University labs and small inspection firms keep asking us for a base they can build on, so I want a tracked robot chassis in the catalogue: radio driven, running when it leaves the box, ready for whatever they bolt on top. Plan on 150 a year. It's a middle-priced product, so spend money where things would break in the field and nowhere else. Their own technician should be able to change a track or a wheel with ordinary hand tools.

It carries 50 kg at up to 2 m/s, turns on the spot with that load, and runs for 40 minutes of hard driving. The data sheet will say 600 W of drive at 48 V. Loaded, it has to climb a 30 degree bank and hold there, and keep 50 mm clear under its belly when standing on the level. It also has to get over a 100 mm kerb. People will use it in rain and mud, so IP54. If someone switches it off or the radio drops out, it must stop and stay put, but we need a way to push it when it's dead. Without a payload it has to fit a van space of 800 x 550 x 300 mm and weigh under 40 kg, so two people can lift it in.

A few things are fixed. Our payload bases bolt down through four 8 mm holes on 385 x 85 mm, and our sensor turret through four 4 mm holes on a 74 mm circle; each needs a 27 mm cable passage nearby. Payloads take 24 V at 1 A and a serial line. Our 48 V charger gives 3 A and ends in a 3-pin GX16 plug. Charging, and seeing how full the battery is, shouldn't mean opening anything.

---

I start with the weight on the ground. I budget 38 kg for the robot, so with 50 kg on top it is 88 kg, or 863 N. On a 30 degree bank the pull along the slope is 863 x sin 30 = 432 N, 216 N for each track. A loaded turn on the spot scrubs the tracks sideways. With 384 mm of ground contact, 394 mm between track centres and a friction of 0.7, each track needs 0.7 x 863 x 384 / 4 / 394 = 147 N on top of its rolling drag.

**Getting 600 W into a narrow hull**

A bought rubber track with a 22 mm pitch, on a 13-tooth sprocket, moves 286 mm a turn. Its effective radius is 45.5 mm, and 2 m/s needs 420 rpm. A 300 W motor gives 0.84 N m at 3,400 rpm; through 8:1 that is 425 rpm and about 6 N m after losses. The bank needs 216 x 0.0455 = 9.8 N m a side and the turn 6.7 N m. I put level rolling at about 3 N m more. So climbs and loaded turns live between the rated 6 and the peak 16 N m, and only for a short time.

The width limit decides the motor's shape. A slim 60 mm motor with gearbox and brake runs to about 200 mm. Even at 550 mm overall, the hull would leave only 161 mm for each drive, so slim motors would have to lie lengthwise and need a bevel or chain stage. I take 80 mm pancake motors with a single-stage planetary gearbox. Gearbox, motor and brake are 36 + 50 + 32 = 118 mm long, so both drives lie end to end across a 260 mm hull with 11 mm between the brakes. Overall width is 474 mm.

Track pull must stay off the gearbox. The shaft runs in a 6202 and a 6203 whose middles are 23 mm apart, in a flanged aluminium housing, and the sprocket's middle overhangs the outer bearing by 46 mm. That bearing therefore takes (46 + 23) / 23 = 3 times the sprocket's load. Peak pull of 352 N plus 80 N of tension in each run gives about 1.5 kN, a third of its static rating. A lip seal on a hardened sleeve and an O-ring in the flange keep mud out.

**Letting the wheels move**

Rigid axles would be cheapest. But a ridge under the middle pair of stations would then carry nearly the whole 863 N, about 430 N a side, and lift the hull by its full height. I give each side five sprung arms. Each is a bell crank of two 3 mm laser-cut plates between two frame plates, swinging on plastic bushes, with an extension spring from its tip to an anchor low in the frame.

The four rear arms on each side have springs of 6.7 N/mm, pulling 48 mm from the pivot. At about 11 degrees of swing the spring has stretched 12.8 mm and pulls 86 N, which is close to 86 N at the wheels. The weight is 863 / 10 = 86 N a station, so the hull settles about 8 mm. On the stop the spring pulls 181 N. Wound from 2.5 mm wire, 18 mm across, its eye sees 16 x 181 x 15.5 / (3.14 x 2.5^3) = 914 MPa before the extra for curvature. A neater coil of 2 mm wire, 12 mm across, would see 1,150 MPa on the same count and tire early. The front arm works against the track's pull as well, so it gets 3 mm wire and more preload.

A frame spacer passes through a window in each arm and stops it both ways. At full bump on the rear arms the wheel's lever is 62 mm and the stop's 18 mm, so the stop feels 3.4 times the blow. For a hard landing off a step I estimate 1.6 kN at a station and 5.5 kN at the stop, still to be tested. Half of that on the 6 mm spigot is 2,750 / 28 = 98 MPa. That is why the stop is pressed into a reamed hole in a 5 mm inner plate, while the less loaded anchors simply screw in.

Wheels are acetal discs, one on each side of the frame, each on a shielded 6000 bearing. Muddy water gets past shields, so these must become sealed ones of the same size. One M6 bolt clamps each pair.

**Keeping the track on from empty to loaded**

As the arms rise, the track's path gets shorter. With a plain screw tensioner, a track set empty would hang slack at 50 kg. So the screw pushes the idler's slider through a spring of 11.2 N/mm, squeezed by 13 mm to 146 N. Under payload the idler moves 3.3 mm out by itself. Hard pull closes the gap behind the slider, 0.5 mm empty and 3.8 mm loaded, and then bears on the screw's tip.

The idler sits 127 mm up and well ahead of the first wheels, so the edge of a 100 mm kerb meets the track below the idler's centre. At the tail the hull comes closer. With its lower corner at 100 mm it would stand about 1.2 mm outside the track's ribs and hit the kerb itself. So the corner is 107 mm up, and at 100 mm the hull's slope lies 6.5 mm behind the ribs. I laid the robot out to take kerbs idler first, but the check below shows that it can't at a crawl.

**A dry box with a useful top**

At 150 a year nothing pays for a mould. The hull is 1.5 mm steel, laser cut, folded and welded, with 5 mm side rails that take the frame posts' threads and back the gearboxes. The mass limit leaves room for steel.

A battery box on top would be quick to swap. But a 76 mm pack with 6 mm terminals, on a deck 222.5 mm up, makes 304.5 mm before it has a box. That is over the height limit, and it would take the payload's place. The pack goes inside, low down. The price is that changing it means four knobs, fourteen hatch screws and the four in its strap. Charging and the meter are on an outside panel, so that is a service job.

The payload plate is 2 mm folded steel, 445 x 250 mm, on raised bearers at both ends and a channel across the middle. The channel shortens the free span from 388 to 171 mm. Bare, with the whole load on its middle, it would reach 208 MPa of its 235 and bend at a jolt of 1.13 g. Two 10 mm square bars welded under its web bring that down to 30,100 N mm / 629 mm3 = 48 MPa. Payload bolts take nuts from below, so bases are fitted with the plate off. The holes are exactly the 8 and 4 mm asked for: M8 and M4 bolts go in with no play to speak of, and powder must be kept out.

Foam gaskets are squeezed by a third or more, with standoffs setting the gap at hatch and panel. There are no vents. Motors shed heat through gearboxes and rails into the walls, and the drivers through an aluminium tray.

**Power and stopping**

The pack is 48 V, 20 Ah. A 40 A fuse and a contactor feed both drivers. A converter supplies the brakes, the controller and the payload socket with 24 V. The red rocker or a lost radio link opens the contactor and drops the spring-applied brakes: 2 x 8 = 16 N m a side against the 9.8 needed on the bank. A rocker is less easy to hit in a hurry, so a latching mushroom button on the panel also cuts the supply to contactor and brakes. Turning it out doesn't start the drive; the rocker has to go off and on first.

For pushing, a release plug for the payload socket is to come with the robot; it isn't in the model yet. It has a button on a lead that opens the brakes only while it is held, so they close when someone lets go on a slope. A resistor in the plug keeps the contactor off even then. The plug can bring 24 V if the pack is flat, and the mushroom button must be out. All wiring stays inside the hull, and no cable crosses a moving joint.

**Building and servicing it**

Gearmotors go in through the hatch opening and lie in welded saddles, held by two screws of their own. Bearing housings follow from outside. Each side frame is built on the bench with its arms and wheels, then bolted on through its five posts. The track is levered over the retracted idler. For a track change, the lock screw is reached through a vent in the frame, and the tension screw has a hexagon head for a spanner.

**Check against the brief**

- Payload 50 kg: met standing, on paper, for arms and channel. The rear arms keep 16 mm of travel and the front ones 11. Over bumps it is to be tested. I allow 3 g for them at 2 m/s, which with the whole load on the middle of the deck's channel gives 3 x 48 = 144 MPa of its 235. Between channel and bearer the 2 mm plate carries it alone; that has to be worked out, and may call for a second channel.
- 2 m/s, 600 W, 48 V: met at 48 V, 425 rpm x 286 mm = 2.03 m/s. As the pack runs down its voltage falls below that, and the top speed with it, so the motors need a faster winding unless the buyer, still to be asked, accepts that.
- 40 minutes: charge met on paper, at rated power. Worn to 80% and with a tenth left unused, the pack still gives 20 x 0.8 x 0.9 / (16 A drive + 1.8 A control) = 0.81 h, or 48 minutes. A pack of 12 Ah would last 40 minutes only when new and run flat. The price is 20 / 3 = 6.7 hours on the charger instead of 4. Heat isn't in that sum: how warm the sealed hull gets has to be worked out, as the pack's board cuts out at 60 C.
- Turn on the spot and 30 degree bank, loaded: torque and brakes met. Grip is to be tested: the bank needs a friction of tan 30 = 0.58, and mud may not give it. Duration is to be tested, because the drivers cut current from 110 C in the windings. With its mass at mid-length, the loaded robot must keep its centre of mass below 180.5 / tan 30 = 313 mm; the motors at the tail make that worse. Safety against tipping is missed until a payload height limit has been worked out from the measured centre of mass, braking downhill included, and marked on the payload plate with a warning against 100 mm kerbs, where a loaded robot can go over backwards.
- 100 mm kerb: missed idler first at a crawl. With the edge 100 mm behind mid-length the robot stands at about 50 degrees, and tips onto the kerb only if its centre of mass is below 100 / tan 50 = 84 mm; battery and motors alone sit at 109 and 127 mm. Motors first and empty it is to be tested: the hull's corner is out of the way, but between sprocket and first wheel the kerb's edge need press the slack track in by only about 7 mm to meet the hull. Loaded, it needs a ramp. This stays open: the sprocket must move further back, for which the van leaves 100 mm, and the buyer has still to say whether a ramp will do.
- 50 mm clearance: met, 66 - 8 = 58 mm standing loaded, if it sinks evenly. How far the motors or an off-centre payload tilt it has to be worked out. It dips lower over bumps.
- Van space: met, about 700 x 474 x 234 mm with the idlers right out.
- Under 40 kg: met on paper, at 38 kg. My sum of the pieces is about 37.5, with 4.8 for the pack, and the wiring takes the rest. That leaves only 2 kg, so the first one gets weighed.
- IP54: to be tested.
- Stop and hold: met by layout, with the mushroom button to stop it. Push: open, as a payload can cover the cable hole above the release plug's socket, which must move within reach.
- Payload holes: met in size and place; the bolts' fit is to be tried, as they have no play. Cable passages, charger plug and outside meter: met. Payload supply: met, 24 V at 1.2 A with serial lines.
- Hand tools: met by layout, to be tried by a customer's technician.
- Price: not costed; the pieces must first be quoted.

There are no dampers, so it will bounce at speed on rough ground. The spring eyes have no fatigue margin over 100,000 full strokes: with curvature the rear ones see about 1,040 MPa, 56% of the wire's 1,840, where handbooks allow about half. A less stressed spring must be worked out and tested, and I would stock springs as spares.

The payload height limit and its marking hold up the release, and the model that follows doesn't have them. The kerb and the push release hold it up too.

design.py (build123d, millimetres) builds the pieces and their assembly, and ends with product, the parts list, where each made piece names the folder of its shop programs. Its other words: bodies: what moves as one, the first standing still; joins: how the copies of a body hold; joints: a tree, each at 0 in the pose drawn; stops: copies that meet at the end of a range; couples: gears, screws, belts and cables; followers: pushed along until they touch; rolls: how it runs on the floor; springs: their two ends; cables: drawn only; order: each copy with the way it comes from, and how far; show: about six seconds of the product at work; along: threaded on before the wire is fixed; carries: the load of its use; yearly: how many are made in a year; spec: the ratings, loads, sizes and flows of such a product; drives: what moves each axis; tools: tool points with their payload. Part 1 of 3:

FILE: design.py
"""TR500 tracked robot chassis. x runs from the panel end to the drive end, and the floor is z = 0. Left (+y) and right are those of the operator at the panel."""
import math
from collections import defaultdict

from build123d import *


# ---- Hull
SHEET = 1.5
HULL_X, HULL_Y = 315, 130  # half length, half width
HULL_TOP = 203
HULL_BOTTOM = 66
DECK_X, SHOULDER_Z = 284, 176  # the upper slope runs between these
NOSE_FOOT_X, NOSE_CHIN_Z = -252, 115
TAIL_FOOT_X, TAIL_CHIN_Z = 266, 107  # behind the track where a 100 mm kerb meets it
SEAM_X, SEAM_GAP = 220, 0.2  # where the decks meet the tub's top flanges
OPENING_X, OPENING_Y = 178, 100
FLOOR_Z, WALL_Y = HULL_BOTTOM + SHEET, HULL_Y - SHEET
RAIL_T, RAIL_FRONT, RAIL_LOW, RAIL_HIGH, RAIL_PAD_D = 5, -265, 87, 121, 86
RAIL_Y = WALL_Y - RAIL_T
MEMBER_T, MEMBER_W, MEMBER_TOP, MEMBER_X = 2, 20, 108, (-170, 0, 170)
WELD_PLAY = 2  # each way, in the slots of what is screwed across the weldment
WALL_STUDS, WALL_STUD_L = [(37 + 107 * k, 181.5) for k in range(-2, 3)], 6  # flush heads in both walls; inside they are tie points for cables
AERIAL, AERIAL_FOOT, AERIAL_BODY, AERIAL_STUD = (62, 145), (12, 3), (9, 22), 10  # one on each wall, short of the track
MAST_X, MAST_HOLES = 251, (25, 32)  # blanked sensor mount on the rear deck
GROMMET_HOLE, GROMMET_D, GROMMET_BORE, GROMMET_LIP, GROMMET_SKIN = 16, 21, 12, 2, 0.8
HANDLE_Z, HANDLE_H, HANDLE_SPAN, HANDLE_L, HANDLE_REACH = 143, 22, 128, 146, 38
HANDLE_GRIP, HANDLE_BAR, HANDLE_BEVEL, HANDLE_SEAT, HANDLE_R = 109, 5, 19, 12, 4.5
HANDLE_POCKET = (14, 18, 3.5)  # round corners
BACKING = (150, 20, 6)

# ---- Hatch and payload plate
HATCH_X, HATCH_Y, HATCH_GAP, HATCH_GASKET_T = 192, 118, 2.5, 4  # standoffs set the gap
HATCH_SIDE_SCREWS = [(90 * k, side * 109) for k in range(-2, 3) for side in (-1, 1)]
HATCH_END_SCREWS = {end: [(end * 186, side * 30) for side in (-1, 1)] for end in (-1, 1)}
HATCH_SCREWS = HATCH_SIDE_SCREWS + HATCH_END_SCREWS[-1] + HATCH_END_SCREWS[1]
PLATE_X, PLATE_Y, PLATE_TOP, PLATE_T = 222.5, 125, 222.5, 2
SKIRT_X, SKIRT_H, LIP_Y, LIP_H, CORNER_GAP = 217, 16, 120, 9, 0.5
KNOB_X, KNOB_Y, KNOB_D, KNOB_H, KNOB_HUB, KNOB_LOBES = 207.5, 90, 25, 11, 13, 7
KNOB_HOLE, KNOB_SLOT = 6.5, (9.5, 7)  # holes at the panel end, slots at the drive end
BEARER_IN, BEARER_OUT, BEARER_Y, BEARER_H = 194, 218, 120, PLATE_TOP - PLATE_T - HULL_TOP
SENSOR_X, SENSOR_CIRCLE, CABLE_HOLE_Y, CABLE_HOLE_D = 37, 74, 101, 27
MAIN_HOLE, END_HOLE = (192.5, 42.5), (210, 34)  # the payload holes that lie over the bearers
PAYLOAD_HOLES_8 = [(end * MAIN_HOLE[0], side * MAIN_HOLE[1]) for end in (-1, 1) for side in (-1, 1)]
PAYLOAD_HOLES_4 = [(-x, side * y) for x, y in (END_HOLE, (160, 31), (107, 31)) for side in (-1, 1)]
MAIN_RELIEF, END_RELIEF = 19, 9  # in the bearers, for an M8 nut on its washer and for an M4 nut
PORTS, PORT_ROOM = {side: (SENSOR_X, side * 98) for side in (-1, 1)}, 24  # in the hatch, under the plate's cable holes
STIFFENER_W, STIFFENER_H = 46, 12
STIFFENER_SCREW_X, STIFFENER_SCREW_Z = 12.5, 211.5
STIFFENER_BAR, STIFFENER_BAR_X = (10, 190, 10), 13  # clear of the nut in the middle

# ---- Control panel
PANEL_X, PANEL, PANEL_SCREWS = -251, (58, 220, 2), (49, 210)
PANEL_GAP, PANEL_GASKET_T = 1.5, 2.5  # standoffs set the gap
BEZEL_GAP, BEZEL_GASKET_T, SOCKET_GAP, SOCKET_GASKET_T = 0.65, 1, 0.4, 0.5
PANEL_TOP = HULL_TOP + PANEL_GAP + PANEL[2]
PANEL_WINDOW, GASKET_WINDOW_L = (43, 194), 166  # the deck is open under the aerial holes, and the gasket blanks them
PANEL_RIB, PANEL_RIB_X = (160, 10, 2), 19
AERIAL_HOLES, AERIAL_HOLE_D = (16, 181), 6.5
ROCKER_Y, ROCKER_RIM, ROCKER_CUT = -66, (39, 31, 7), (30.2, 22.2)  # KCD4 cut-out
ROCKER_PIVOT, ROCKER_TILT, ROCKER_DEPTH, BOOT_H = 6, 8, 17, 14
SOCKET_Y, SOCKET_HOLE, SOCKET_FRONT, SOCKET_FLANGE = -35, 16.2, 11.5, 19  # GX16
METER_Y, METER_RIM, METER_CUT, METER_DEPTH = 12, (33.5, 61.5, 3), (28.5, 58.5), 12
STOP_Y, STOP_HEAD, STOP_BEZEL, STOP_DEPTH, STOP_THREAD = 68, (30, 10, 24), (19, 6), 28, 10  # head: diameter, from, to

# ---- Running gear; sizes across the track are from its middle
TRACK_Y, TRACK_W, TRACK_BAND, TRACK_CORD, TRACK_LUGS = 197, 80, 6, 2.5, 68
RIB_H, RIB_BASE, RIB_TOP, RIB_FLAT = 4.5, 12, 5.5, 60
LUG_H, LUG_BASE, LUG_TOP, EDGE_LUG_W = 7.5, 9, 3.5, 8.5
GUIDE_LUG_W = 39  # meets the wheels before the edge lugs do
WHEEL_D, IDLER_D, WHEEL_T, WHEEL_FACE, WHEEL_LIP_D = 65, 86, 10.5, 30.5, 22
WHEEL_BEARING = (10, 26, 8, 15.1)  # 6000: bore, outside, width, inner ring
WHEEL_PRESS, BEAD_D, BEAD_T = 0.08, 25.4, 0.8
BEARING_FACE = WHEEL_FACE - BEAD_T
PLATE_3 = 3  # outer frames and arms
INNER_T = 5  # inner frames, tapped M5 and reamed
FRAME_GAP, ARM_GAP = 22, 13
FRAME_FACE, ARM_FACE = FRAME_GAP / 2 + PLATE_3, ARM_GAP / 2 + PLATE_3
PIVOTS = [(x, 107.5) for x in (144.5, 48.5, -51.5, -151.5)]
FRONT_PIVOT = (-250, 99.5)
# Places on an arm are from its pivot; the stop and the anchor stand in the frame.
ARM = dict(axle=(36, -64.5), tip=(43, 22), stop=(11.5, -14), anchor=(77, -29), ties=[(19, -2.5), (4, -28)], swing=(-2, 28))
FRONT_ARM = dict(axle=(46.5, -56.5), tip=(42, -1), stop=(21, -2.5), anchor=(94, -42), ties=[(31, -17.5), (14, -23.5)], swing=(-2, 20))
STATIONS = [(pivot, ARM) for pivot in PIVOTS] + [(FRONT_PIVOT, FRONT_ARM)]
AXLE_BOSS_R, TIP_R, LOBE_R, STOP_PLAY = 11, 7, 6, 0.6
BUSH = (10, 12, 7, 18, 1)  # bore, outside, length, flange, flange thickness
POST_D, POST_FOOT_D, POST_FOOT_H, POST_SPIGOT, JOURNAL_D, SPIGOT_HOLE = 16, 20, 4, 1.3, 9.95, 10.2
COLLAR_D, AXLE_BORE, STUB_SEAT_D = 14, 6.4, 9.97  # before plating
AXLE_SPIGOT = 1.3  # of the axle spacer and of a wheel stub, which share each arm plate's hole
SPACER_D, SPACER_BORE, TIE_BORE = 8, 5.3, 3.3
SPACER_STUD, SPACER_RELIEF, SPACER_TAP = 6, (3.8, 1.3), 8.5  # M5: a spring anchor's stud, and the outer end of anchors and stops
STOP_SPIGOT_D, STOP_SPIGOT_H, STOP_PRESS, STOP_LEAD = 6, INNER_T - 0.3, 0.02, (0.2, 0.5)  # in a reamed hole of the inner frame, before plating
HOOK_LAND_D, HOOK_SEAT_D, HOOK_SEAT_W = 7.6, 7, 3  # a spring's eye slides over the land and drops into the seat
SPRING_WIRE = "EN 10270-1 DH, 1840 MPa or more"  # music wire
# With 50 kg the hull sinks 8 and every wheel keeps 11 of travel or more; all ten on their stops would carry 1.6 times the loaded robot.
# stretch: as fitted, with the robot empty. eyes: their heights at the anchor and at the arm, where the coils begin clear of the plates
SPRING = dict(outside=18, wire=2.5, coils=16, stretch=3.8, eyes=(10.5, 16.5))  # 6.7 N/mm; wound 18 across rather than 12, so that its eyes last
FRONT_SPRING = dict(outside=18, wire=3, coils=14.5, stretch=7.7, eyes=(11, 13.5))  # 16.9 N/mm, preloaded against the track's pull as well
FRAME_TOP, FRAME_HUMP = 123, 143
IDLER = (-313, 127)
TENSION = (-12, 12)  # travel of the idler along x, by its screw
# A spring in the slider holds the track at 80 N empty and 60 N loaded: the idler goes 3.3 out under 50 kg, and 10.7 with every arm on its stop.
TAKE_UP, TAKE_UP_SPRING = (-12, 0.5), dict(outside=12, wire=1.8, coils=9, free=39, fitted=26)
SLOT_W, SLOT_WALL = COLLAR_D + 0.6, 5
SLIDER_W, SLIDER_H, SLIDER_NOSE, SLIDER_TAIL, SLIDER_BORE = FRAME_GAP - 0.6, 22, 12, 56.5, 10
POCKET_D, POCKET_FLOOR, TENSION_SCREW_L = 13, 10.5, 120
BLOCK_X, BLOCK_L, BLOCK_LOW, BLOCK_HIGH, BLOCK_BOLT_Z = -230, 16, 118, 147, 142
TENON, TENON_H, TENON_PLAY = (12, 14, 2), INNER_T - 0.3, 0.1  # length, height and corner radius
LOCK_SCREW_L, LOCK_TIP = 6, (2.4, 1.2)
VENT_X, VENT_Z, VENT_L, VENT_W, VENT_LEAN = (-253, -242, -231), 129.5, 15, 4, 112
SPARE_HOLES, SPARE_D = [(175, 115), (89.5, 118), (81, 112.5), (68, 105), (21.5, 117.5), (-101, 117.5), (-164, 86.5)], 4.5

# ---- Track drive; y is from the hull's middle
SPROCKET, SPROCKET_D, SPROCKET_TEETH, SPROCKET_TURN = (267, 127), 86, 13, 177
SPROCKET_T, SPROCKET_WEB, SPROCKET_POCKET, SPROCKET_BORE, SPROCKET_PCD = 20, 8.5, 55, 28, 42
GAP_ROOT_R, GAP_DEPTH, GAP_MOUTH, TOOTH_R = 3.2, 8.8, 11.6, 1.5
CLAMP_D, CLAMP_T, CLAMP_HOLE = 52, 3, 5
SPROCKET_SINK, HUB_TAP = (10, 3), 15  # the inner disc's screws lie sunk, between the outer disc's
HUB_L = TRACK_W - 2 * SPROCKET_T
HUB_RECESS_D, HUB_RECESS, HUB_SHORT, END_WASHER = 22, 12, 0.5, (21, 4)
HUB_Y = TRACK_Y - HUB_L / 2 - SPROCKET_WEB  # its inner end
GEARBOX_BEARING, HUB_BEARING = (15, 35, 11, 21.4), (17, 40, 12, 24.4)  # 6202, which floats in its bore, and 6203, which locates the shaft
BEARING_Y = (122.5, 145)
SHAFT_FROM, SHAFT_TO, SHAFT_PLAY, SHAFT_PRESS, SHAFT_COLLAR_D, SHAFT_TAP = 103, 212, 0.02, 0.01, 21, 17
KEY_W, KEY_SINK, KEY_RISE = 5, 3, 2.3  # DIN 6885
KEYS = ((112.5, 16), (182.5, 25))  # middle and length, for the gearbox and for the hub
SEAL = (25, 40, 7)
HOUSING_FROM, HOUSING_TO, HOUSING_D, GEARBOX_PILOT, PILOT_PLAY = 122, 167, 50, 44, 0.05
FLANGE_D, FLANGE_T, FLANGE_PCD, DRIVE_HOLE = 78, 6, 64, 44.4
O_RING, O_RING_GROOVE = (47, 2), (2.6, 1.5)  # bore and cord; width and depth
GEARBOX_SCREWS, HEAD_ROOM, GEARBOX_TAP = (45, 225), 9.5, 12  # angles of the gearbox's own two screws, and their heads' holes in the flange
SADDLE_Y, SADDLE_W, SADDLE_L, SADDLE_PLAY = 80, 64, 50, 0.3
CIRCLIP_D, CIRCLIP_T, CIRCLIP_SLOT = 42.5, 1.75, 1.85  # DIN 472 40 x 1.75
MOTOR_D, GEARBOX_L, MOTOR_L, MOTOR_PCD, MOTOR_PILOT, MOTOR_SHAFT_D, RATIO = 80, 36, 50, 70, 50, 8, 8
MOTOR_SCREW_SINK = 5
BRAKE_D, BRAKE_L, BRAKE_PCD, BRAKE_BORE, BRAKE_KEY = 76, 32, 66, 10, (3, 1.4)
MOTOR_GLAND, BRAKE_GLAND = 6, 3  # how far they stand out

# ---- Battery and electronics
BATTERY_X, BATTERY, PAD_T, PAD_GAP = -85, (144, 190, 76), 3, 2
BATTERY_Z = FLOOR_Z + SHEET + PAD_GAP
CRADLE_H, BATTERY_PLAY, STRAP_W, STRAP_FOOT, STRAP_SCREW_Y = 30, 0.5, 60, 8, 18
STRAP_H = BATTERY_Z + BATTERY[2] - MEMBER_TOP
BATTERY_POSTS = dict(plus=(50, -50), minus=(50, -70), charge=(-50, -55))
TRAY_FROM, TRAY_TO, TRAY_Y, TRAY_T, TRAY_SCREW_Y, TRAY_NOTCH = -10, 177, 96, 3, 80, (22, 70)
TRAY_TOP = MEMBER_TOP + TRAY_T
EAR_T = 3
# Units on the tray: body, distance between the two screws, and places as (x, y, turn).
DRIVER = dict(body=(80, 61, 28), ears=90, places=[(112, -62, 0), (112, 62, 0)])
CONVERTER = dict(body=(42, 38, 22), ears=52, places=[(36, 62, 90)])
CONTACTOR = dict(body=(36, 36, 44), ears=46, places=[(42, -62, 90)])
PRECHARGE = dict(body=(28, 14, 14), ears=36, places=[(14, -60, 90)])
FUSE_BLOCK = dict(body=(34, 20, 18), ears=44, places=[(26, 0, 90)])
RECEIVER = dict(body=(34, 22, 13), ears=44, places=[(54, 0, 90)])
TERMINAL_H = 6
BOARD_X, BOARD, BOARD_SCREWS, STANDOFF_L = 120, (90, 56, 1.6), (82, 48), 10
BOARD_Z, BOARD_CORNER = MEMBER_TOP + STANDOFF_L, 2
BOARD_PLUGS = dict(stop=(5, 22), supply=(-38, 8), contactor=(-38, -8), receiver=(-22, 0), payload=(38, 0), right_driver=(-14, -22), left_driver=(-14, 22), right_brake=(24, -22), left_brake=(24, 22))
CLIP_X, CLIP_Z, CLIP_BASE, CLIP_BORE = (-200, -10), 160, (16, 16, 1.5), 6  # on both walls, clear of the battery's way out
LOOM_Y = WALL_Y - CLIP_BASE[2] - CLIP_BORE / 2

# ---- Fasteners
CLEAR = {3: 3.4, 4: 4.5, 5: 5.5, 6: 6.6}
PITCH = {3: 0.5, 4: 0.7, 5: 0.8, 6: 1}
CAP_HEAD = {3: (5.5, 2.5), 4: (7, 3), 5: (8.5, 4), 6: (10, 5)}  # head, key
CLINCH = {3: (6.3, 1.5, 4.2), 4: (7.9, 2, 5.4), 5: (8.7, 2, 6.4)}  # body, height, shank
STANDOFF_D = {3: 4.2, 4: 7.1}
NUT = {5: (8, 4.7, 1.5), 6: (10, 5.2, 1.8)}  # flats, height, collar
BUTTON_HEAD = {4: (7.6, 2.2, 2.5), 5: (9.5, 2.75, 3)}  # head, height, key
CSK_D, WASHER_T, LEAD_IN = 6.72, 1.6, 0.4

CUT = Mode.SUBTRACT
UP = (Align.CENTER, Align.CENTER, Align.MIN)
DOWN = (Align.CENTER, Align.CENTER, Align.MAX)
LOW = (Align.CENTER, Align.MIN)
HIGH = (Align.CENTER, Align.MAX)


# ======================================================================== Geometry helpers
def polar(centre, r, angle):
    return centre[0] + r * math.cos(math.radians(angle)), centre[1] + r * math.sin(math.radians(angle))


def plus(a, b):
    return a[0] + b[0], a[1] + b[1]


def turned_by(point, angle):
    return polar((0, 0), math.hypot(*point), math.degrees(math.atan2(point[1], point[0])) + angle)


def corners_of(size):
    return [(a * size[0] / 2, b * size[1] / 2) for a in (-1, 1) for b in (-1, 1)]


def around(centre, r, start, end):
    """Corners for outline(): clockwise round a boss."""
    return [polar(centre, r, start), (*polar(centre, r, end), r)]


def outline(corners, soften=0):
    """A face through corners; a third number is the radius of the arc that arrives there, positive clockwise."""
    with BuildSketch() as face:
        with BuildLine():
            for a, b in zip(corners, corners[1:] + corners[:1]):
                RadiusArc(a[:2], b[:2], b[2]) if len(b) > 2 else Line(a[:2], b)
        make_face()
        if soften:
            fillet(face.vertices(), soften)
    return face.sketch


def belt_line(circles, grow=0):
    """The taut line round (centre, radius) circles that are listed counterclockwise."""
    pairs = list(zip(circles, circles[1:] + circles[:1]))
    normals = [math.degrees(math.atan2(b[1] - a[1], b[0] - a[0]) - math.acos((ra - rb) / math.dist(a, b))) for (a, ra), (b, rb) in pairs]
    edges = []
    for k, ((a, ra), (b, rb)) in enumerate(pairs):
        start, sweep = normals[k - 1], (normals[k] - normals[k - 1]) % 360
        edges.append(Edge.make_three_point_arc(*(polar(a, ra + grow, start + sweep * part) for part in (0, 0.5, 1))))
        edges.append(Edge.make_line(polar(a, ra + grow, normals[k]), polar(b, rb + grow, normals[k])))
    return Wire(edges)


def folded(corners, thick):
    """Section of a strip that is bent at a radius of one thickness; the metal lies left of the corners."""
    points = [Vector(c) for c in corners]
    ways = [(b - a).normalized() for a, b in zip(points, points[1:])]
    lefts = [Vector(-w.Y, w.X) for w in ways]
    mitres = [lefts[0], *((a + b) / (1 + a.dot(b)) for a, b in zip(lefts, lefts[1:])), lefts[-1]]
    inner = [p + m * thick for p, m in zip(points, mitres)]
    with BuildSketch() as section:
        with BuildLine():
            Polyline(*points, *inner[::-1], close=True)
        make_face()
        for k in range(1, len(points) - 1):
            inside, outside = (inner[k], points[k]) if ways[k - 1].cross(ways[k]).Z > 0 else (points[k], inner[k])
            fillet(section.vertices().sort_by_distance(inside)[0], thick)
            fillet(section.vertices().sort_by_distance(outside)[0], 2 * thick)
    return section.sketch


def barrel(d, low, high, mode=Mode.ADD):
    """A cylinder about z in the part that is being built."""
    with Locations((0, 0, low)):
        Cylinder(d / 2, high - low, align=UP, mode=mode)


def rims(part, *circles):
    """The round edges at (diameter, z)."""
    return [e for e in part.edges().filter_by(GeomType.CIRCLE) if any(abs(2 * e.radius - d) < 0.005 and abs(e.arc_center.Z - z) < 0.005 for d, z in circles)]


def hexagon(flats, low, high, mode=Mode.ADD):
    with BuildSketch(Plane.XY.offset(low)) as section:
        RegularPolygon(flats / 2, 6, major_radius=False)
    extrude(section.sketch, amount=high - low, mode=mode)


# ======================================================================== Hull
def drive_holes():
    """For the bearing housing's pilot and its four screws, and for the gearbox's own two."""
    with BuildSketch() as holes:
        with Locations(SPROCKET):
            Circle(DRIVE_HOLE / 2)
            with PolarLocations(FLANGE_PCD / 2, 4):
                Circle(CLEAR[5] / 2)
        with Locations(*[polar(SPROCKET, FLANGE_PCD / 2, angle) for angle in GEARBOX_SCREWS]):
            Circle(CLEAR[5] / 2)
    return holes.sketch


def make_tub():
    """Floor, side walls and top flanges in one fold."""
    bend = 2 * SHEET
    with BuildPart() as tub:
        with BuildSketch(Plane.XZ.offset(WALL_Y), Plane.XZ.offset(-HULL_Y)):
            add(outline([(NOSE_FOOT_X, HULL_BOTTOM), (-HULL_X, NOSE_CHIN_Z), (-HULL_X, SHOULDER_Z), (-DECK_X, HULL_TOP),
                         (DECK_X, HULL_TOP), (HULL_X, SHOULDER_Z), (HULL_X, TAIL_CHIN_Z), (TAIL_FOOT_X, HULL_BOTTOM)], bend))
            with Locations((0, HULL_BOTTOM + bend)):
                Rectangle(2 * HULL_X, 2 * bend, align=HIGH, mode=CUT)
            with Locations((0, HULL_TOP - bend)):
                Rectangle(2 * SEAM_X, bend, align=LOW, mode=CUT)
            with Locations(*[(end * (SEAM_X + SHEET / 2), HULL_TOP) for end in (-1, 1)]):
                SlotCenterToCenter(2 * bend + 1, SHEET, rotation=90, mode=CUT)  # bend reliefs
            with Locations(*[pivot for pivot, _ in STATIONS]):
                Circle(SPIGOT_HOLE / 2, mode=CUT)
            add(drive_holes(), mode=CUT)
            with Locations(*WALL_STUDS):
                Circle(3 / 2, mode=CUT)
            with Locations(AERIAL):
                Circle(CLEAR[6] / 2, mode=CUT)
        extrude(amount=SHEET)
        with BuildSketch(Plane.YZ.offset(NOSE_FOOT_X + 1)):
            add(folded([(-HULL_Y, HULL_BOTTOM + 2 * bend), (-HULL_Y, HULL_BOTTOM), (HULL_Y, HULL_BOTTOM), (HULL_Y, HULL_BOTTOM + 2 * bend)], SHEET))
        extrude(amount=TAIL_FOOT_X - NOSE_FOOT_X - 2)
        with BuildSketch(Plane.YZ):
            add(folded([(HULL_Y, HULL_TOP - 2 * bend), (HULL_Y, HULL_TOP), (OPENING_Y, HULL_TOP)], SHEET))
            mirror(about=Plane.YZ)
        extrude(amount=SEAM_X, both=True)
        with Locations(*[(x, y, HULL_TOP) for x, y in HATCH_SIDE_SCREWS]):
            Hole(STANDOFF_D[4] / 2, SHEET)
        with Locations(*[(x, y, HULL_TOP) for x, y in PORTS.values()]):
            Hole(PORT_ROOM / 2, SHEET)
    return tub.part


def hull_end(end, foot_x, chin_z):
    """Deck, slope, end wall and chin in one fold, to stand between the tub's walls."""
    corners = [(end * OPENING_X, HULL_TOP), (end * DECK_X, HULL_TOP), (end * HULL_X, SHOULDER_Z), (end * HULL_X, chin_z), (foot_x, HULL_BOTTOM)]
    with BuildPart() as shell:
        with BuildSketch(Plane.XZ):
            add(folded(corners[::-end], SHEET))
        extrude(amount=WALL_Y, both=True)
        with Locations(*[(0, side * (OPENING_Y + HULL_Y) / 2, HULL_TOP) for side in (-1, 1)]):
            Box(2 * (SEAM_X + SEAM_GAP), HULL_Y - OPENING_Y + 2 * SEAM_GAP, 4 * SHEET, mode=CUT)  # room for the tub's flanges
        with BuildSketch(Plane.YZ.offset(end * HULL_X)):
            with Locations((-HANDLE_SPAN / 2, HANDLE_Z), (HANDLE_SPAN / 2, HANDLE_Z)):
                Circle(CLEAR[6] / 2)
        extrude(amount=-end * SHEET, mode=CUT)
        with Locations(*[(x, y, HULL_TOP) for x, y in HATCH_END_SCREWS[end]]):
            Hole(STANDOFF_D[4] / 2, SHEET)
    return shell.part


def make_nose():
    with BuildPart() as nose:
        add(hull_end(-1, NOSE_FOOT_X, NOSE_CHIN_Z))
        with BuildSketch(Plane((PANEL_X, 0, HULL_TOP))):
            RectangleRounded(*PANEL_WINDOW, 2)
            with GridLocations(*PANEL_SCREWS, 2, 2):
                Circle(STANDOFF_D[3] / 2)
        extrude(amount=-SHEET, mode=CUT)
    return nose.part


def make_tail():
    with BuildPart() as tail:
        add(hull_end(1, TAIL_FOOT_X, TAIL_CHIN_Z))
        with BuildSketch(Plane((MAST_X, 0, HULL_TOP))):
            Circle(GROMMET_HOLE / 2)
            with GridLocations(*MAST_HOLES, 2, 2):
                Circle(CLINCH[3][2] / 2)
        extrude(amount=-SHEET, mode=CUT)
    return tail.part


def make_side_rail():
    """Doubles the wall behind the pivot posts, and carries the gearbox."""
    with BuildPart() as rail:
        with BuildSketch() as flat:
            with Locations((RAIL_FRONT, RAIL_LOW)):
                Rectangle(SPROCKET[0] - RAIL_FRONT - DRIVE_HOLE / 2, RAIL_HIGH - RAIL_LOW, align=Align.MIN)
            with Locations(SPROCKET):
                Circle(RAIL_PAD_D / 2)
            fillet(flat.vertices().group_by(Axis.X)[0], RAIL_T)
            add(drive_holes(), mode=CUT)
            with Locations(*[pivot for pivot, _ in STATIONS]):
                Circle(5 / 2, mode=CUT)  # M5
        extrude(amount=RAIL_T)
    return rail.part


MEMBER_HOLES = [side * y for y in (STRAP_SCREW_Y, TRAY_SCREW_Y) for side in (-1, 1)]


def make_cross_member():
    high, half = MEMBER_TOP - FLOOR_Z, MEMBER_W / 2
    with BuildPart() as member:
        with BuildSketch(Plane.XZ):
            add(folded([(-half, 0), (half, 0), (half, high), (-half, high)], MEMBER_T))
        extrude(amount=RAIL_Y, both=True)
        with Locations(*[(0, y, high) for y in MEMBER_HOLES]):
            Hole(CLINCH[4][2] / 2, MEMBER_T)
    return member.part


def make_motor_saddle():
    """A gearmotor lies in its two cheeks, in line with the wall's holes, until its screws draw it up. The cheeks reach out over the tail's chin."""
    bend, half, axis = 2 * MEMBER_T, SADDLE_L / 2, SPROCKET[1] - FLOOR_Z
    heel, seat = TAIL_FOOT_X - 2 - SPROCKET[0], MOTOR_D / 2 + SADDLE_PLAY
    horn = axis - math.sqrt(seat ** 2 - half ** 2)
    with BuildPart() as saddle:
        with BuildSketch(Plane.YZ.offset(-half)):
            add(folded([(-SADDLE_W / 2, 2 * bend), (-SADDLE_W / 2, 0), (SADDLE_W / 2, 0), (SADDLE_W / 2, 2 * bend)], MEMBER_T))
        extrude(amount=half + heel)
        with BuildSketch(Plane.XZ.offset(SADDLE_W / 2 - MEMBER_T), Plane.XZ.offset(-SADDLE_W / 2)):
            add(outline([(-half, 2 * bend), (heel, 2 * bend), (half, horn - 4), (half, horn), (-half, horn, seat)]))
        extrude(amount=MEMBER_T)
    return saddle.part


def make_backing_plate():
    with BuildPart() as backing:
        with BuildSketch():
            RectangleRounded(*BACKING[:2], 4)
            with GridLocations(HANDLE_SPAN, 0, 2, 1):
                Circle(6 / 2, mode=CUT)  # M6
        extrude(amount=BACKING[2])
    return backing.part


def make_bearer():
    """The raised rim at each end of the hatch, which carries the payload plate. It is cut away round the payload's bolts and nuts."""
    high, outer, inner = BEARER_H, BEARER_OUT - KNOB_X, BEARER_IN - KNOB_X
    with BuildPart() as bearer:
        with BuildSketch(Plane.XZ):
            add(folded([(outer, 0), (outer, high), (inner, high), (inner, 0)], SHEET))
        extrude(amount=BEARER_Y, both=True)
        with Locations((0, -KNOB_Y, high), (0, KNOB_Y, high)):
            Hole(CLINCH[5][2] / 2, SHEET)
        with BuildSketch(Plane.XY.offset(high)):
            with Locations(*[(MAIN_HOLE[0] - KNOB_X, side * MAIN_HOLE[1]) for side in (-1, 1)]):
                RectangleRounded(MAIN_RELIEF, MAIN_RELIEF, 3)
            with Locations(*[(END_HOLE[0] - KNOB_X, side * END_HOLE[1]) for side in (-1, 1)]):
                Circle(END_RELIEF / 2)
        extrude(amount=-high, mode=CUT)
    return bearer.part


def make_handle():
    """Its feet stand on y = 0, and it reaches toward +y."""
    half, grip = HANDLE_L / 2, HANDLE_GRIP / 2
    with BuildPart() as handle:
        with BuildSketch() as flat:
            Polygon((half, 0), (half, HANDLE_REACH - HANDLE_BEVEL), (half - HANDLE_BEVEL, HANDLE_REACH), (HANDLE_BEVEL - half, HANDLE_REACH),
                    (-half, HANDLE_REACH - HANDLE_BEVEL), (-half, 0), align=None)
            fillet(flat.vertices().filter_by(lambda v: v.Y > 0), 2)
            RectangleRounded(2 * grip, 2 * (HANDLE_REACH - HANDLE_BAR), HANDLE_R, mode=CUT)
        extrude(amount=HANDLE_H / 2, both=True)
        with BuildSketch(Plane.XZ.offset(-HANDLE_SEAT)):
            with GridLocations(HANDLE_SPAN, 0, 2, 1):
                RectangleRounded(*HANDLE_POCKET)
        extrude(amount=-HANDLE_REACH, mode=CUT)
        with Locations(Plane.XZ):
            with GridLocations(HANDLE_SPAN, 0, 2, 1):
                Hole(CLEAR[6] / 2)
    return handle.part


def make_hatch():
    with BuildPart() as hatch:
        with BuildSketch():
            RectangleRounded(2 * HATCH_X, 2 * HATCH_Y, 6)
            with Locations(*HATCH_SCREWS):
                Circle(CLEAR[4] / 2, mode=CUT)
            for port, d in ((PORTS[-1], GROMMET_HOLE), (PORTS[1], SOCKET_HOLE)):
                with Locations(port):
                    Circle(d / 2, mode=CUT)
        extrude(amount=SHEET)
    return hatch.part


def make_hatch_gasket():
    with BuildPart() as gasket:
        with BuildSketch():
            RectangleRounded(2 * HATCH_X, 2 * HATCH_Y, 6)
            RectangleRounded(2 * OPENING_X, 2 * OPENING_Y, 3, mode=CUT)
            with Locations(*HATCH_SCREWS):
                Circle(STANDOFF_D[4] / 2, mode=CUT)
            with Locations(*PORTS.values()):
                Circle(PORT_ROOM / 2, mode=CUT)
        extrude(amount=HATCH_GASKET_T)
    return gasket.part


def make_payload_plate():
    """Its top face is z = 0. Below the bends, skirts and lips run on to close the corners."""
    bend = 2 * PLATE_T
    with BuildPart() as plate:
        with BuildSketch(Plane.YZ):
            add(folded([(PLATE_Y, -SKIRT_H), (PLATE_Y, 0), (-PLATE_Y, 0), (-PLATE_Y, -SKIRT_H)], PLATE_T))
        extrude(amount=SKIRT_X, both=True)
        with BuildSketch(Plane.XZ):
            add(folded([(PLATE_X, -LIP_H), (PLATE_X, 0), (-PLATE_X, 0), (-PLATE_X, -LIP_H)], PLATE_T))
        extrude(amount=LIP_Y, both=True)
        with BuildSketch(Plane.XY.offset(-LIP_H)):
            with GridLocations(0, 2 * PLATE_Y - PLATE_T, 1, 2):
                Rectangle(2 * PLATE_X, PLATE_T)
            with GridLocations(2 * PLATE_X - PLATE_T, 0, 2, 1):
                Rectangle(PLATE_T, 2 * (PLATE_Y - PLATE_T - CORNER_GAP))
        extrude(amount=LIP_H - bend)
        with BuildSketch():
            with Locations((-KNOB_X, -KNOB_Y), (-KNOB_X, KNOB_Y)):
                Circle(KNOB_HOLE / 2)
            with Locations((KNOB_X, -KNOB_Y), (KNOB_X, KNOB_Y)):
                SlotOverall(*KNOB_SLOT)
            with Locations(*PAYLOAD_HOLES_8):
                Circle(8 / 2)
            with Locations(*PAYLOAD_HOLES_4):
                Circle(4 / 2)
            with Locations((SENSOR_X, 0)):
                with PolarLocations(SENSOR_CIRCLE / 2, 4):
                    Circle(4 / 2)
                with GridLocations(0, 2 * CABLE_HOLE_Y, 1, 2):
                    Circle(CABLE_HOLE_D / 2)
        extrude(amount=-bend, mode=CUT)
        with BuildSketch(Plane.XZ):
            with Locations(*[(end * STIFFENER_SCREW_X, STIFFENER_SCREW_Z - PLATE_TOP) for end in (-1, 1)]):
                Circle(CLEAR[3] / 2)
        extrude(amount=PLATE_Y, both=True, mode=CUT)
    return plate.part


def make_stiffener():
    """A channel across the middle of the payload plate; its end tabs stand on the hull, and halve the plate's span."""
    half, reach, bend = STIFFENER_W / 2, PLATE_Y - PLATE_T, 2 * PLATE_T
    with BuildPart() as stiffener:
        with BuildSketch(Plane.XZ):
            add(folded([(half, -STIFFENER_H), (half, 0), (-half, 0), (-half, -STIFFENER_H)], PLATE_T))
        extrude(amount=reach - bend - 1, both=True)
        with BuildSketch(Plane.YZ):
            add(folded([(reach, -BEARER_H), (reach, 0), (-reach, 0), (-reach, -BEARER_H)], PLATE_T))
        extrude(amount=half - bend - 1, both=True)
        Hole(10 / 2, PLATE_T)  # room for the nut under a payload hole
        with BuildSketch(Plane.XZ):
            with Locations(*[(end * STIFFENER_SCREW_X, STIFFENER_SCREW_Z - PLATE_TOP + PLATE_T) for end in (-1, 1)]):
                Circle(CLINCH[3][2] / 2)
        extrude(amount=reach, both=True, mode=CUT)
    return stiffener.part


def make_stiffener_bar():
    """Two are welded under the channel's web, against jolts of the payload."""
    with BuildPart() as bar:
        Box(*STIFFENER_BAR, align=DOWN)
    return bar.part


def make_panel():
    with BuildPart() as panel:
        with BuildSketch():
            RectangleRounded(*PANEL[:2], 4)
            with GridLocations(*PANEL_SCREWS, 2, 2):
                Circle(CLEAR[3] / 2, mode=CUT)
            with GridLocations(*AERIAL_HOLES, 2, 2):
                Circle(AERIAL_HOLE_D / 2, mode=CUT)
            for y, size in ((ROCKER_Y, ROCKER_CUT), (METER_Y, METER_CUT)):
                with Locations((0, y)):
                    Rectangle(*size, mode=CUT)
            for y, d in ((SOCKET_Y, SOCKET_HOLE), (STOP_Y, SOCKET_HOLE)):
                with Locations((0, y)):
                    Circle(d / 2, mode=CUT)
        extrude(amount=PANEL[2])
    return panel.part


def make_panel_rib():
    """Two stand on edge under the panel, so that its four screws squeeze the gasket along the whole length."""
    with BuildPart() as rib:
        with BuildSketch() as flat:
            Rectangle(*PANEL_RIB[:2], align=HIGH)
            chamfer(flat.vertices().group_by(Axis.Y)[0], PANEL_RIB[1] / 2)
        extrude(amount=PANEL_RIB[2])
    return rib.part


def make_panel_gasket():
    """Self-adhesive; it stays on the panel."""
    with BuildPart() as gasket:
        with BuildSketch():
            RectangleRounded(*PANEL[:2], 4)
            RectangleRounded(PANEL_WINDOW[0], GASKET_WINDOW_L, 2, mode=CUT)
            with GridLocations(*PANEL_SCREWS, 2, 2):
                Circle(STANDOFF_D[3] / 2, mode=CUT)
        extrude(amount=PANEL_GASKET_T)
    return gasket.part


def bezel_gasket(rim, cut):
    with BuildPart() as gasket:
        with BuildSketch():
            RectangleRounded(*rim[:2], 1.5)
            Rectangle(*cut, mode=CUT)
        extrude(amount=BEZEL_GASKET_T)
    return gasket.part


def make_switch_gasket():
    return bezel_gasket(ROCKER_RIM, ROCKER_CUT)


def make_meter_gasket():
    return bezel_gasket(METER_RIM, METER_CUT)


def make_socket_gasket():
    with BuildPart() as gasket:
        barrel(SOCKET_FLANGE + 2, 0, SOCKET_GASKET_T)
        Hole(16 / 2)
    return gasket.part


# ======================================================================== Side frames and suspension
FRAME_SPACERS = [plus(pivot, arm[key]) for pivot, arm in STATIONS for key in ("stop", "anchor")]
FRAME_BOLTS = FRAME_SPACERS + [(BLOCK_X, BLOCK_BOLT_Z)]
FRAME_STOPS = FRAME_SPACERS[0::2]
INNER_THREADS = [at for at in FRAME_BOLTS if at not in FRAME_STOPS]


def frame_blank():
    """What both plates of a side frame share: arches over the wheels, windows, and the idler's slot."""
    anchors, nose_r = FRAME_SPACERS[1::2], FRAME_HUMP - IDLER[1]
    nose = (IDLER[0] + TENSION[0] - COLLAR_D / 2 - SLOT_WALL + nose_r, IDLER[1])
    lobes = [around(anchors[0], LOBE_R, 30, -125), *(around(a, LOBE_R, -50, -130) for a in anchors[1:4]), around(anchors[4], LOBE_R, -25, -140)]
    with BuildSketch() as blank:
        add(outline([(-211, FRAME_HUMP), (-204, FRAME_TOP), (155, FRAME_TOP), (*lobes[0][0], 83), lobes[0][1],
                     (164, 90.5, -77), (156, 87.5), (143, 85), *lobes[1],
                     (68, 93.5, -67), (60, 87.5), (43, 85), *lobes[2],
                     (-32, 93, -67), (-40, 87.5), (-55, 85), *lobes[3],
                     (*lobes[4][0], -48), lobes[4][1], (-215, 86, -120), (-229, 90.5), (-250, 90.5), (-270, 100),
                     polar(nose, nose_r, 270), (*polar(nose, nose_r, 180), nose_r), (nose[0], FRAME_HUMP, nose_r)]))
        with Locations((BLOCK_X, BLOCK_BOLT_Z)):
            Circle(LOBE_R)
        for window in ([(155, 112), (166, 112), (192, 100.5, 90), (153, 102, -110)],
                       [(93, 112), (127, 112), (133, 99), (123, 88.5), (91, 105, -90)],
                       [(-33, 112), (32, 112), (39, 98), (26, 88), (-34, 106, -110)],
                       [(-118, 112), (-73, 112), (-65, 96), (-73, 87.5), (-125, 93.5, -75)],
                       [(-141, 112), (-124, 112), (-131, 95)]):
            add(outline(window, 1.2), mode=CUT)
        with Locations((IDLER[0] + sum(TENSION) / 2, IDLER[1])):
            SlotOverall(TENSION[1] - TENSION[0] + COLLAR_D, SLOT_W, mode=CUT)
    return blank.sketch


def make_outer_frame():
    with BuildPart() as frame:
        with BuildSketch():
            add(frame_blank())
            with Locations(*FRAME_BOLTS, *[pivot for pivot, _ in STATIONS]):
                Circle(CLEAR[5] / 2, mode=CUT)
            with Locations(*SPARE_HOLES):
                Circle(SPARE_D / 2, mode=CUT)
            with Locations(*[(x, VENT_Z) for x in VENT_X]):
                SlotOverall(VENT_L, VENT_W, rotation=VENT_LEAN, mode=CUT)
        extrude(amount=PLATE_3)
    return frame.part


def make_inner_frame():
    with BuildPart() as frame:
        with BuildSketch():
            add(frame_blank())
            with Locations(*INNER_THREADS):
                Circle(5 / 2, mode=CUT)  # M5
            with Locations(*FRAME_STOPS):
                Circle(STOP_SPIGOT_D / 2, mode=CUT)
            with Locations(*[pivot for pivot, _ in STATIONS]):
                Circle(SPIGOT_HOLE / 2, mode=CUT)
            with Locations((BLOCK_X, IDLER[1])):
                RectangleRounded(TENON[0] + 2 * TENON_PLAY, TENON[1] + 2 * TENON_PLAY, TENON[2], mode=CUT)
            with Locations(*[plus(pivot, turned_by(ARM["tip"], ARM["swing"][0])) for pivot in PIVOTS]):
                Circle(LOBE_R, mode=CUT)  # room for the nuts of the arms' tips at full droop
        extrude(amount=INNER_T)
    return frame.part


def stop_seats(arm):
    """The window in which the frame's stop spacer limits the swing: full bump, half way, and full droop."""
    play = math.degrees(STOP_PLAY / math.hypot(*arm["stop"]))
    return [(turned_by(arm["stop"], angle), SPACER_D / 2 + STOP_PLAY) for angle in (play - arm["swing"][1], -sum(arm["swing"]) / 2, -play - arm["swing"][0])]


def arm_blank():
    with BuildPart() as arm:
        with BuildSketch():
            tip, boss = around(ARM["tip"], TIP_R, 98, -65), around(ARM["axle"], AXLE_BOSS_R, 40, -138)
            add(outline([(*tip[0], 48), tip[1], (25, -14, -38), (25, -33), (*boss[0], -45), boss[1], (7.5, -45.5), (-5.5, -23), (-11, -3, 45)]))
            bump, _, droop = stop_seats(ARM)
            add(Face(belt_line([bump, ((14, -26), 1.5), droop])), mode=CUT)
            add(Face(belt_line([((15, 13), 2), ((22, 11), 2), ((31, 20), 1.5)])), mode=CUT)
            Circle(BUSH[1] / 2, mode=CUT)
            with Locations(ARM["axle"]):
                Circle(SPIGOT_HOLE / 2, mode=CUT)
        extrude(amount=PLATE_3)
    return arm.part


def front_arm_blank():
    with BuildPart() as arm:
        with BuildSketch():
            add(outline([*around((0, 0), 9.5, 210, 85), *around(FRONT_ARM["tip"], LOBE_R, 80, -90), (37.5, -12), (37.5, -20), (41, -36, -25),
                         *around(FRONT_ARM["axle"], AXLE_BOSS_R, 40, -130), (21, -39), (8, -26)]))
            add(Face(belt_line([((12, -13.5), 3), *stop_seats(FRONT_ARM)])), mode=CUT)
            Circle(BUSH[1] / 2, mode=CUT)
            with Locations((25, -27)):
                Circle(2.5, mode=CUT)
            with Locations(FRONT_ARM["axle"]):
                Circle(SPIGOT_HOLE / 2, mode=CUT)
        extrude(amount=PLATE_3)
    return arm.part


FRONT_TIES = FRONT_ARM["ties"] + [FRONT_ARM["tip"]]  # a third tie passes through the front spring's eye


def make_inner_arm():
    with BuildPart() as arm:
        add(arm_blank())
        with Locations(*ARM["ties"]):
            Hole(3 / 2)  # M3
        with Locations(ARM["tip"]):
            Hole(CLEAR[5] / 2)
    return arm.part


def make_right_arm():
    with BuildPart() as arm:
        add(arm_blank())
        with Locations(*[(x, y, PLATE_3) for x, y in ARM["ties"]]):
            CounterSinkHole(CLEAR[3] / 2, CSK_D / 2, counter_sink_angle=90)
        with Locations(ARM["tip"]):
            Hole(CLEAR[5] / 2)
    return arm.part


def make_left_arm():
    return mirror(make_right_arm(), about=Plane.XZ)


def make_inner_front_arm():
    with BuildPart() as arm:
        add(front_arm_blank())
        with Locations(*FRONT_TIES):
            Hole(3 / 2)  # M3
    return arm.part


def make_right_front_arm():
    with BuildPart() as arm:
        add(front_arm_blank())
        with Locations(*[(x, y, PLATE_3) for x, y in FRONT_TIES]):
            CounterSinkHole(CLEAR[3] / 2, CSK_D / 2, counter_sink_angle=90)
    return arm.part


def make_left_front_arm():
    return mirror(make_right_front_arm(), about=Plane.XZ)


INNER_FACE = FRAME_GAP / 2 + INNER_T
POST_SHOULDER, POST_L = TRACK_Y - INNER_FACE - HULL_Y, TRACK_Y + FRAME_GAP / 2 - HULL_Y


def make_pivot_post():
    """Stands on the hull's wall at z = 0, carries both frame plates, and is the arm's journal."""
    with BuildPart() as post:
        barrel(JOURNAL_D, -POST_SPIGOT, POST_L)
        barrel(POST_FOOT_D, 0, POST_FOOT_H)
        barrel(POST_D, 0, POST_SHOULDER)
        Hole(CLEAR[5] / 2)
        chamfer(rims(post, (JOURNAL_D, POST_L), (JOURNAL_D, -POST_SPIGOT), (POST_D, POST_SHOULDER), (POST_FOOT_D, POST_FOOT_H)), LEAD_IN)
    return post.part


def stub_axle(shoulder, spigot):
    """Carries a wheel bearing; its collar stands on z = 0, at that distance from the track's middle."""
    collar = BEARING_FACE - WHEEL_BEARING[2] - shoulder
    end = collar + WHEEL_BEARING[2]
    with BuildPart() as stub:
        barrel(JOURNAL_D, -spigot, 0)
        barrel(COLLAR_D, 0, collar)
        barrel(STUB_SEAT_D, collar, end)
        Hole(AXLE_BORE / 2)
        chamfer(rims(stub, (JOURNAL_D, -spigot), (STUB_SEAT_D, end)), LEAD_IN)
    return stub.part


def make_wheel_stub():
    return stub_axle(ARM_FACE, AXLE_SPIGOT)


def make_idler_stub():
    return stub_axle(SLIDER_W / 2, 6)


def make_axle_spacer():
    """Its spigots hold it between the arm's plates until the axle bolt comes."""
    half, end = ARM_GAP / 2, ARM_GAP / 2 + AXLE_SPIGOT
    with BuildPart() as tube:
        barrel(COLLAR_D, -half, half)
        barrel(JOURNAL_D, -end, end)
        Hole(AXLE_BORE / 2)
        chamfer(rims(tube, (JOURNAL_D, -end), (JOURNAL_D, end)), LEAD_IN)
    return tube.part


def neck(outside, d, low, high):
    """A groove about z in the part that is being built."""
    with BuildSketch(Plane.XY.offset(low)) as ring:
        Circle(outside / 2 + 1)
        Circle(d / 2, mode=CUT)
    extrude(ring.sketch, amount=high - low, mode=CUT)


def arm_spacer(d, bore, hook_seat=False):
    with BuildPart() as tube:
        barrel(d, -ARM_GAP / 2, ARM_GAP / 2)
        chamfer(tube.edges().filter_by(GeomType.CIRCLE), 0.2)
        if hook_seat:
            neck(d, HOOK_SEAT_D, -HOOK_SEAT_W / 2, HOOK_SEAT_W / 2)
        Hole(bore / 2)
    return tube.part


def make_tie_spacer():
    return arm_spacer(HOOK_SEAT_D, TIE_BORE)


def make_tip_spacer():
    return arm_spacer(HOOK_LAND_D, SPACER_BORE, hook_seat=True)


def pillar(d):
    """Stands on the inner frame at z = 0. The outer frame's screw goes into its other end."""
    with BuildPart() as post:
        barrel(d, 0, FRAME_GAP)
        chamfer(rims(post, (d, FRAME_GAP)), LEAD_IN)
        barrel(5, FRAME_GAP - SPACER_TAP, FRAME_GAP, CUT)  # M5
        barrel(5 - PITCH[5], FRAME_GAP - SPACER_TAP - 2 * PITCH[5], FRAME_GAP, CUT)
    return post.part


def make_frame_spacer():
    """Also the arm's stop. Its plain spigot is pressed into the inner frame, and takes the arm's blows in shear."""
    spigot = STOP_SPIGOT_D + STOP_PRESS
    with BuildPart() as stop:
        add(pillar(SPACER_D))
        barrel(spigot, -STOP_SPIGOT_H, 0)
        chamfer(rims(stop, (spigot, -STOP_SPIGOT_H)), *STOP_LEAD, reference=stop.faces().sort_by(Axis.Z)[0])
    return stop.part


def make_spring_anchor():
    """Its stud screws into the inner frame."""
    with BuildPart() as anchor:
        add(pillar(HOOK_LAND_D))
        barrel(5, -SPACER_STUD, 0)  # M5
        chamfer(rims(anchor, (5, -SPACER_STUD)), LEAD_IN)
        neck(5, SPACER_RELIEF[0], -SPACER_RELIEF[1], 0)
        neck(HOOK_LAND_D, HOOK_SEAT_D, (FRAME_GAP - HOOK_SEAT_W) / 2, (FRAME_GAP + HOOK_SEAT_W) / 2)
    return anchor.part


def spring_length(arm, spring):
    """Between the middles of the wire in its two eyes."""
    return math.dist(arm["tip"], arm["anchor"]) + HOOK_SEAT_D + spring["wire"]


def coil(arm, spring):
    wire, length = spring["wire"], spring_length(arm, spring)
    r, (low, high) = (spring["outside"] - wire) / 2, spring["eyes"]
    with BuildPart() as tube:
        barrel(spring["outside"], low, length - high)
        Hole(r - wire / 2)
        for end, height in ((Plane.XZ, low), (Plane((0, 0, length), x_dir=(1, 0, 0), z_dir=(0, 1, 0)), high)):
            with BuildSketch(end):
                with BuildLine():
                    CenterArc((0, r), r, 0, -180 - math.degrees(math.asin((height - wire - r) / r)))
                    Line((r, r), (r, height + wire))
                trace(line_width=wire)
            extrude(amount=wire / 2, both=True)
        barrel(2 * spring["outside"], 0, length, Mode.INTERSECT)  # its length counts to the middle of the wire
    return tube.part


def make_spring():
    return coil(ARM, SPRING)


def make_front_spring():
    return coil(FRONT_ARM, FRONT_SPRING)


WHEEL_SEAT = (WHEEL_BEARING[1] - WHEEL_PRESS, WHEEL_T - BEAD_T - WHEEL_BEARING[2], WHEEL_T - BEAD_T)  # diameter, from, to


def wheel_disc(d):
    """The bearing is pressed in from the top against a lip; a bead closes behind it, and keeps it when the acetal warms or creeps."""
    with BuildPart() as disc:
        barrel(d, 0, WHEEL_T)
        with Locations((0, 0, WHEEL_T)):
            CounterBoreHole(WHEEL_LIP_D / 2, BEAD_D / 2, WHEEL_T - WHEEL_SEAT[1])
        barrel(*WHEEL_SEAT, CUT)
        chamfer(rims(disc, (d, 0), (d, WHEEL_T)), 0.6)
        chamfer(rims(disc, (BEAD_D, WHEEL_T)), LEAD_IN)
    return disc.part


def make_road_wheel():
    return wheel_disc(WHEEL_D)


def make_idler():
    return wheel_disc(IDLER_D)

def make_slider():
    """Carries the idler's stubs between the frame plates. The take-up spring lies in its pocket, and hard pull sets the pocket's floor on the tension screw's tip."""
    with BuildPart() as slider:
        with BuildSketch():
            with Locations(((SLIDER_TAIL - SLIDER_NOSE) / 2, 0)):
                RectangleRounded(SLIDER_TAIL + SLIDER_NOSE, SLIDER_H, 3)
        extrude(amount=SLIDER_W / 2, both=True)
        Hole(SLIDER_BORE / 2)
        with Locations(Plane.YZ.offset(SLIDER_TAIL)):
            CounterSinkHole(POCKET_D / 2, POCKET_D / 2 + LEAD_IN, SLIDER_TAIL - POCKET_FLOOR, counter_sink_angle=90)
        chamfer(rims(slider, (SLIDER_BORE, SLIDER_W / 2), (SLIDER_BORE, -SLIDER_W / 2)), LEAD_IN)
    return slider.part


def make_take_up_spring():
    with BuildPart() as tube:
        barrel(TAKE_UP_SPRING["outside"], 0, TAKE_UP_SPRING["fitted"])
        Hole(TAKE_UP_SPRING["outside"] / 2 - TAKE_UP_SPRING["wire"])
    return tube.part


def make_tension_block():
    """The tension screw runs along x, and the lock screw bears on it. The tenon, level with both, puts the idler's thrust into the inner frame."""
    with BuildPart() as block:
        with BuildSketch():
            with Locations((0, BLOCK_LOW - IDLER[1])):
                RectangleRounded(BLOCK_L, BLOCK_HIGH - BLOCK_LOW, 3, align=LOW)
            with Locations((0, BLOCK_BOLT_Z - IDLER[1])):
                Circle(CLEAR[5] / 2, mode=CUT)
        extrude(amount=FRAME_GAP / 2, both=True)
        with BuildSketch(Plane.XY.offset(FRAME_GAP / 2)):
            RectangleRounded(*TENON)
        extrude(amount=TENON_H)
        chamfer(block.faces().sort_by(Axis.Z)[-1].edges(), 0.3)
        Hole(5 / 2)  # M5
        with Locations(Plane.YZ):
            Hole(6 / 2)  # M6
    return block.part


# ======================================================================== Track drive
def make_sprocket():
    """One toothed disc; two of them, back to back, drive the track's edge lugs."""
    rim = SPROCKET_D / 2
    root = rim - GAP_DEPTH + GAP_ROOT_R
    with BuildPart() as sprocket:
        with BuildSketch() as flat:
            Circle(rim)
            with PolarLocations(0, SPROCKET_TEETH):
                add(Face(belt_line([((root, 0), GAP_ROOT_R), ((rim + 2, 0), GAP_MOUTH / 2)])), mode=CUT)
            fillet(flat.vertices().filter_by(lambda v: abs(math.hypot(v.X, v.Y) - rim) < 0.01), TOOTH_R)
        extrude(amount=SPROCKET_T)
        with Locations((0, 0, SPROCKET_T)):
            CounterBoreHole(SPROCKET_BORE / 2, SPROCKET_POCKET / 2, SPROCKET_T - SPROCKET_WEB)
        with PolarLocations(SPROCKET_PCD / 2, 3):
            Hole(CLEAR[5] / 2)
        with Locations((0, 0, SPROCKET_WEB)):
            with PolarLocations(SPROCKET_PCD / 2, 3, start_angle=60):
                CounterBoreHole(CLEAR[5] / 2, SPROCKET_SINK[0] / 2, SPROCKET_SINK[1])
        chamfer(rims(sprocket, (SPROCKET_BORE, 0)), LEAD_IN)
    return sprocket.part


HUB_END = HUB_L + 2 * SPROCKET_WEB - HUB_SHORT


def make_hub():
    """Each disc is screwed to its own shoulder."""
    spigot, bore, drilled = SPROCKET_BORE - 0.1, HUB_BEARING[0], HUB_TAP + 3 * PITCH[5]
    with BuildPart() as hub:
        barrel(spigot, 0, HUB_END)
        barrel(CLAMP_D, SPROCKET_WEB, SPROCKET_WEB + HUB_L)
        with Locations((0, 0, HUB_END)):
            CounterBoreHole(bore / 2, HUB_RECESS_D / 2, HUB_RECESS)
        chamfer(rims(hub, (spigot, 0), (spigot, HUB_END), (bore, 0), (CLAMP_D, SPROCKET_WEB), (CLAMP_D, SPROCKET_WEB + HUB_L)), LEAD_IN)
        Box(bore / 2 + KEY_RISE, KEY_W, HUB_END, align=(Align.MIN, Align.CENTER, Align.MIN), mode=CUT)
        for d, depth in ((5, HUB_TAP), (5 - PITCH[5], drilled)):  # M5
            with PolarLocations(SPROCKET_PCD / 2, 3):
                barrel(d, SPROCKET_WEB + HUB_L - depth, SPROCKET_WEB + HUB_L, CUT)
            with PolarLocations(SPROCKET_PCD / 2, 3, start_angle=60):
                barrel(d, SPROCKET_WEB, SPROCKET_WEB + depth, CUT)
    return hub.part


def make_end_washer():
    """Draws the hub, the seal sleeve and the outer bearing against the shaft's collar."""
    with BuildPart() as ring:
        barrel(END_WASHER[0], 0, END_WASHER[1])
        Hole(CLEAR[6] / 2)
    return ring.part


def make_clamp_plate():
    with BuildPart() as plate:
        with BuildSketch():
            Circle(CLAMP_D / 2)
            Circle(CLAMP_HOLE / 2, mode=CUT)
            with PolarLocations(SPROCKET_PCD / 2, 3):
                Circle(CLEAR[5] / 2, mode=CUT)
            with PolarLocations(SPROCKET_PCD / 2, 3, start_angle=60):
                Circle(CLAMP_HOLE / 2, mode=CUT)
        extrude(amount=CLAMP_T)
    return plate.part


COLLAR_FROM, SLEEVE_FROM = BEARING_Y[0] + GEARBOX_BEARING[2], BEARING_Y[1] + HUB_BEARING[2]
SHAFT_ROUNDS = [(GEARBOX_BEARING[0] - SHAFT_PLAY, SHAFT_FROM, BEARING_Y[0]), (GEARBOX_BEARING[0] + SHAFT_PRESS, BEARING_Y[0], COLLAR_FROM),
                (HUB_BEARING[0] + SHAFT_PRESS, BEARING_Y[1], SLEEVE_FROM), (HUB_BEARING[0] - SHAFT_PLAY, SLEEVE_FROM, SHAFT_TO)]  # diameter, from, to
KEY_FLOORS = [bearing[0] / 2 - KEY_SINK for bearing in (GEARBOX_BEARING, HUB_BEARING)]


def make_drive_shaft():
    """z is the distance from the hull's middle."""
    with BuildPart() as shaft:
        for section in SHAFT_ROUNDS:
            barrel(*section)
        barrel(SHAFT_COLLAR_D, COLLAR_FROM, BEARING_Y[1])
        chamfer(rims(shaft, (SHAFT_ROUNDS[0][0], SHAFT_FROM), (SHAFT_ROUNDS[-1][0], SHAFT_TO)), 2 * LEAD_IN)
        barrel(6, SHAFT_TO - SHAFT_TAP, SHAFT_TO, CUT)  # M6
        barrel(6 - PITCH[6], SHAFT_TO - SHAFT_TAP - 3 * PITCH[6], SHAFT_TO, CUT)
        for floor, (middle, length) in zip(KEY_FLOORS, KEYS):
            with BuildSketch(Plane.YZ.offset(floor)):
                with Locations((0, middle)):
                    SlotOverall(length, KEY_W, rotation=90)
            extrude(amount=KEY_SINK, mode=CUT)
    return shaft.part


def make_seal_sleeve():
    """The hard track of the lip seal; it also spaces the hub from the bearing."""
    length = HUB_Y - SLEEVE_FROM
    with BuildPart() as sleeve:
        barrel(SEAL[0], 0, length)
        Hole(HUB_BEARING[0] / 2)
        chamfer(rims(sleeve, (SEAL[0], 0)), 2 * LEAD_IN)
        chamfer(rims(sleeve, (SEAL[0], length), (HUB_BEARING[0], 0)), LEAD_IN)
    return sleeve.part


FLANGE_TOP = HULL_Y + FLANGE_T


def make_bearing_housing():
    """z is the distance from the hull's middle. The flange bears metal to metal on the wall, with an O-ring in its face; shaft, circlip and seal go in from outside."""
    pilot, inner, outer = GEARBOX_PILOT - PILOT_PLAY, GEARBOX_BEARING[1], HUB_BEARING[1]
    with BuildPart() as housing:
        barrel(pilot, HOUSING_FROM, HULL_Y)
        barrel(FLANGE_D, HULL_Y, FLANGE_TOP)
        barrel(HOUSING_D, HULL_Y, HOUSING_TO)
        barrel(inner, HOUSING_FROM, HOUSING_TO, CUT)
        barrel(outer, BEARING_Y[1], HOUSING_TO, CUT)
        barrel(CIRCLIP_D, SLEEVE_FROM, SLEEVE_FROM + CIRCLIP_SLOT, CUT)
        chamfer(rims(housing, (pilot, HOUSING_FROM), (inner, BEARING_Y[1]), (outer, HOUSING_TO), (HOUSING_D, HOUSING_TO), (FLANGE_D, FLANGE_TOP)), LEAD_IN)
        with BuildSketch(Plane.XY.offset(HULL_Y)):
            Circle(O_RING[0] / 2 + O_RING_GROOVE[0])
            Circle(O_RING[0] / 2, mode=CUT)
        extrude(amount=O_RING_GROOVE[1], mode=CUT)
        with PolarLocations(FLANGE_PCD / 2, 4):
            barrel(CLEAR[5], HULL_Y, FLANGE_TOP, CUT)
        with Locations(*[polar((0, 0), FLANGE_PCD / 2, angle) for angle in GEARBOX_SCREWS]):
            barrel(HEAD_ROOM, HULL_Y, FLANGE_TOP, CUT)
    return housing.part
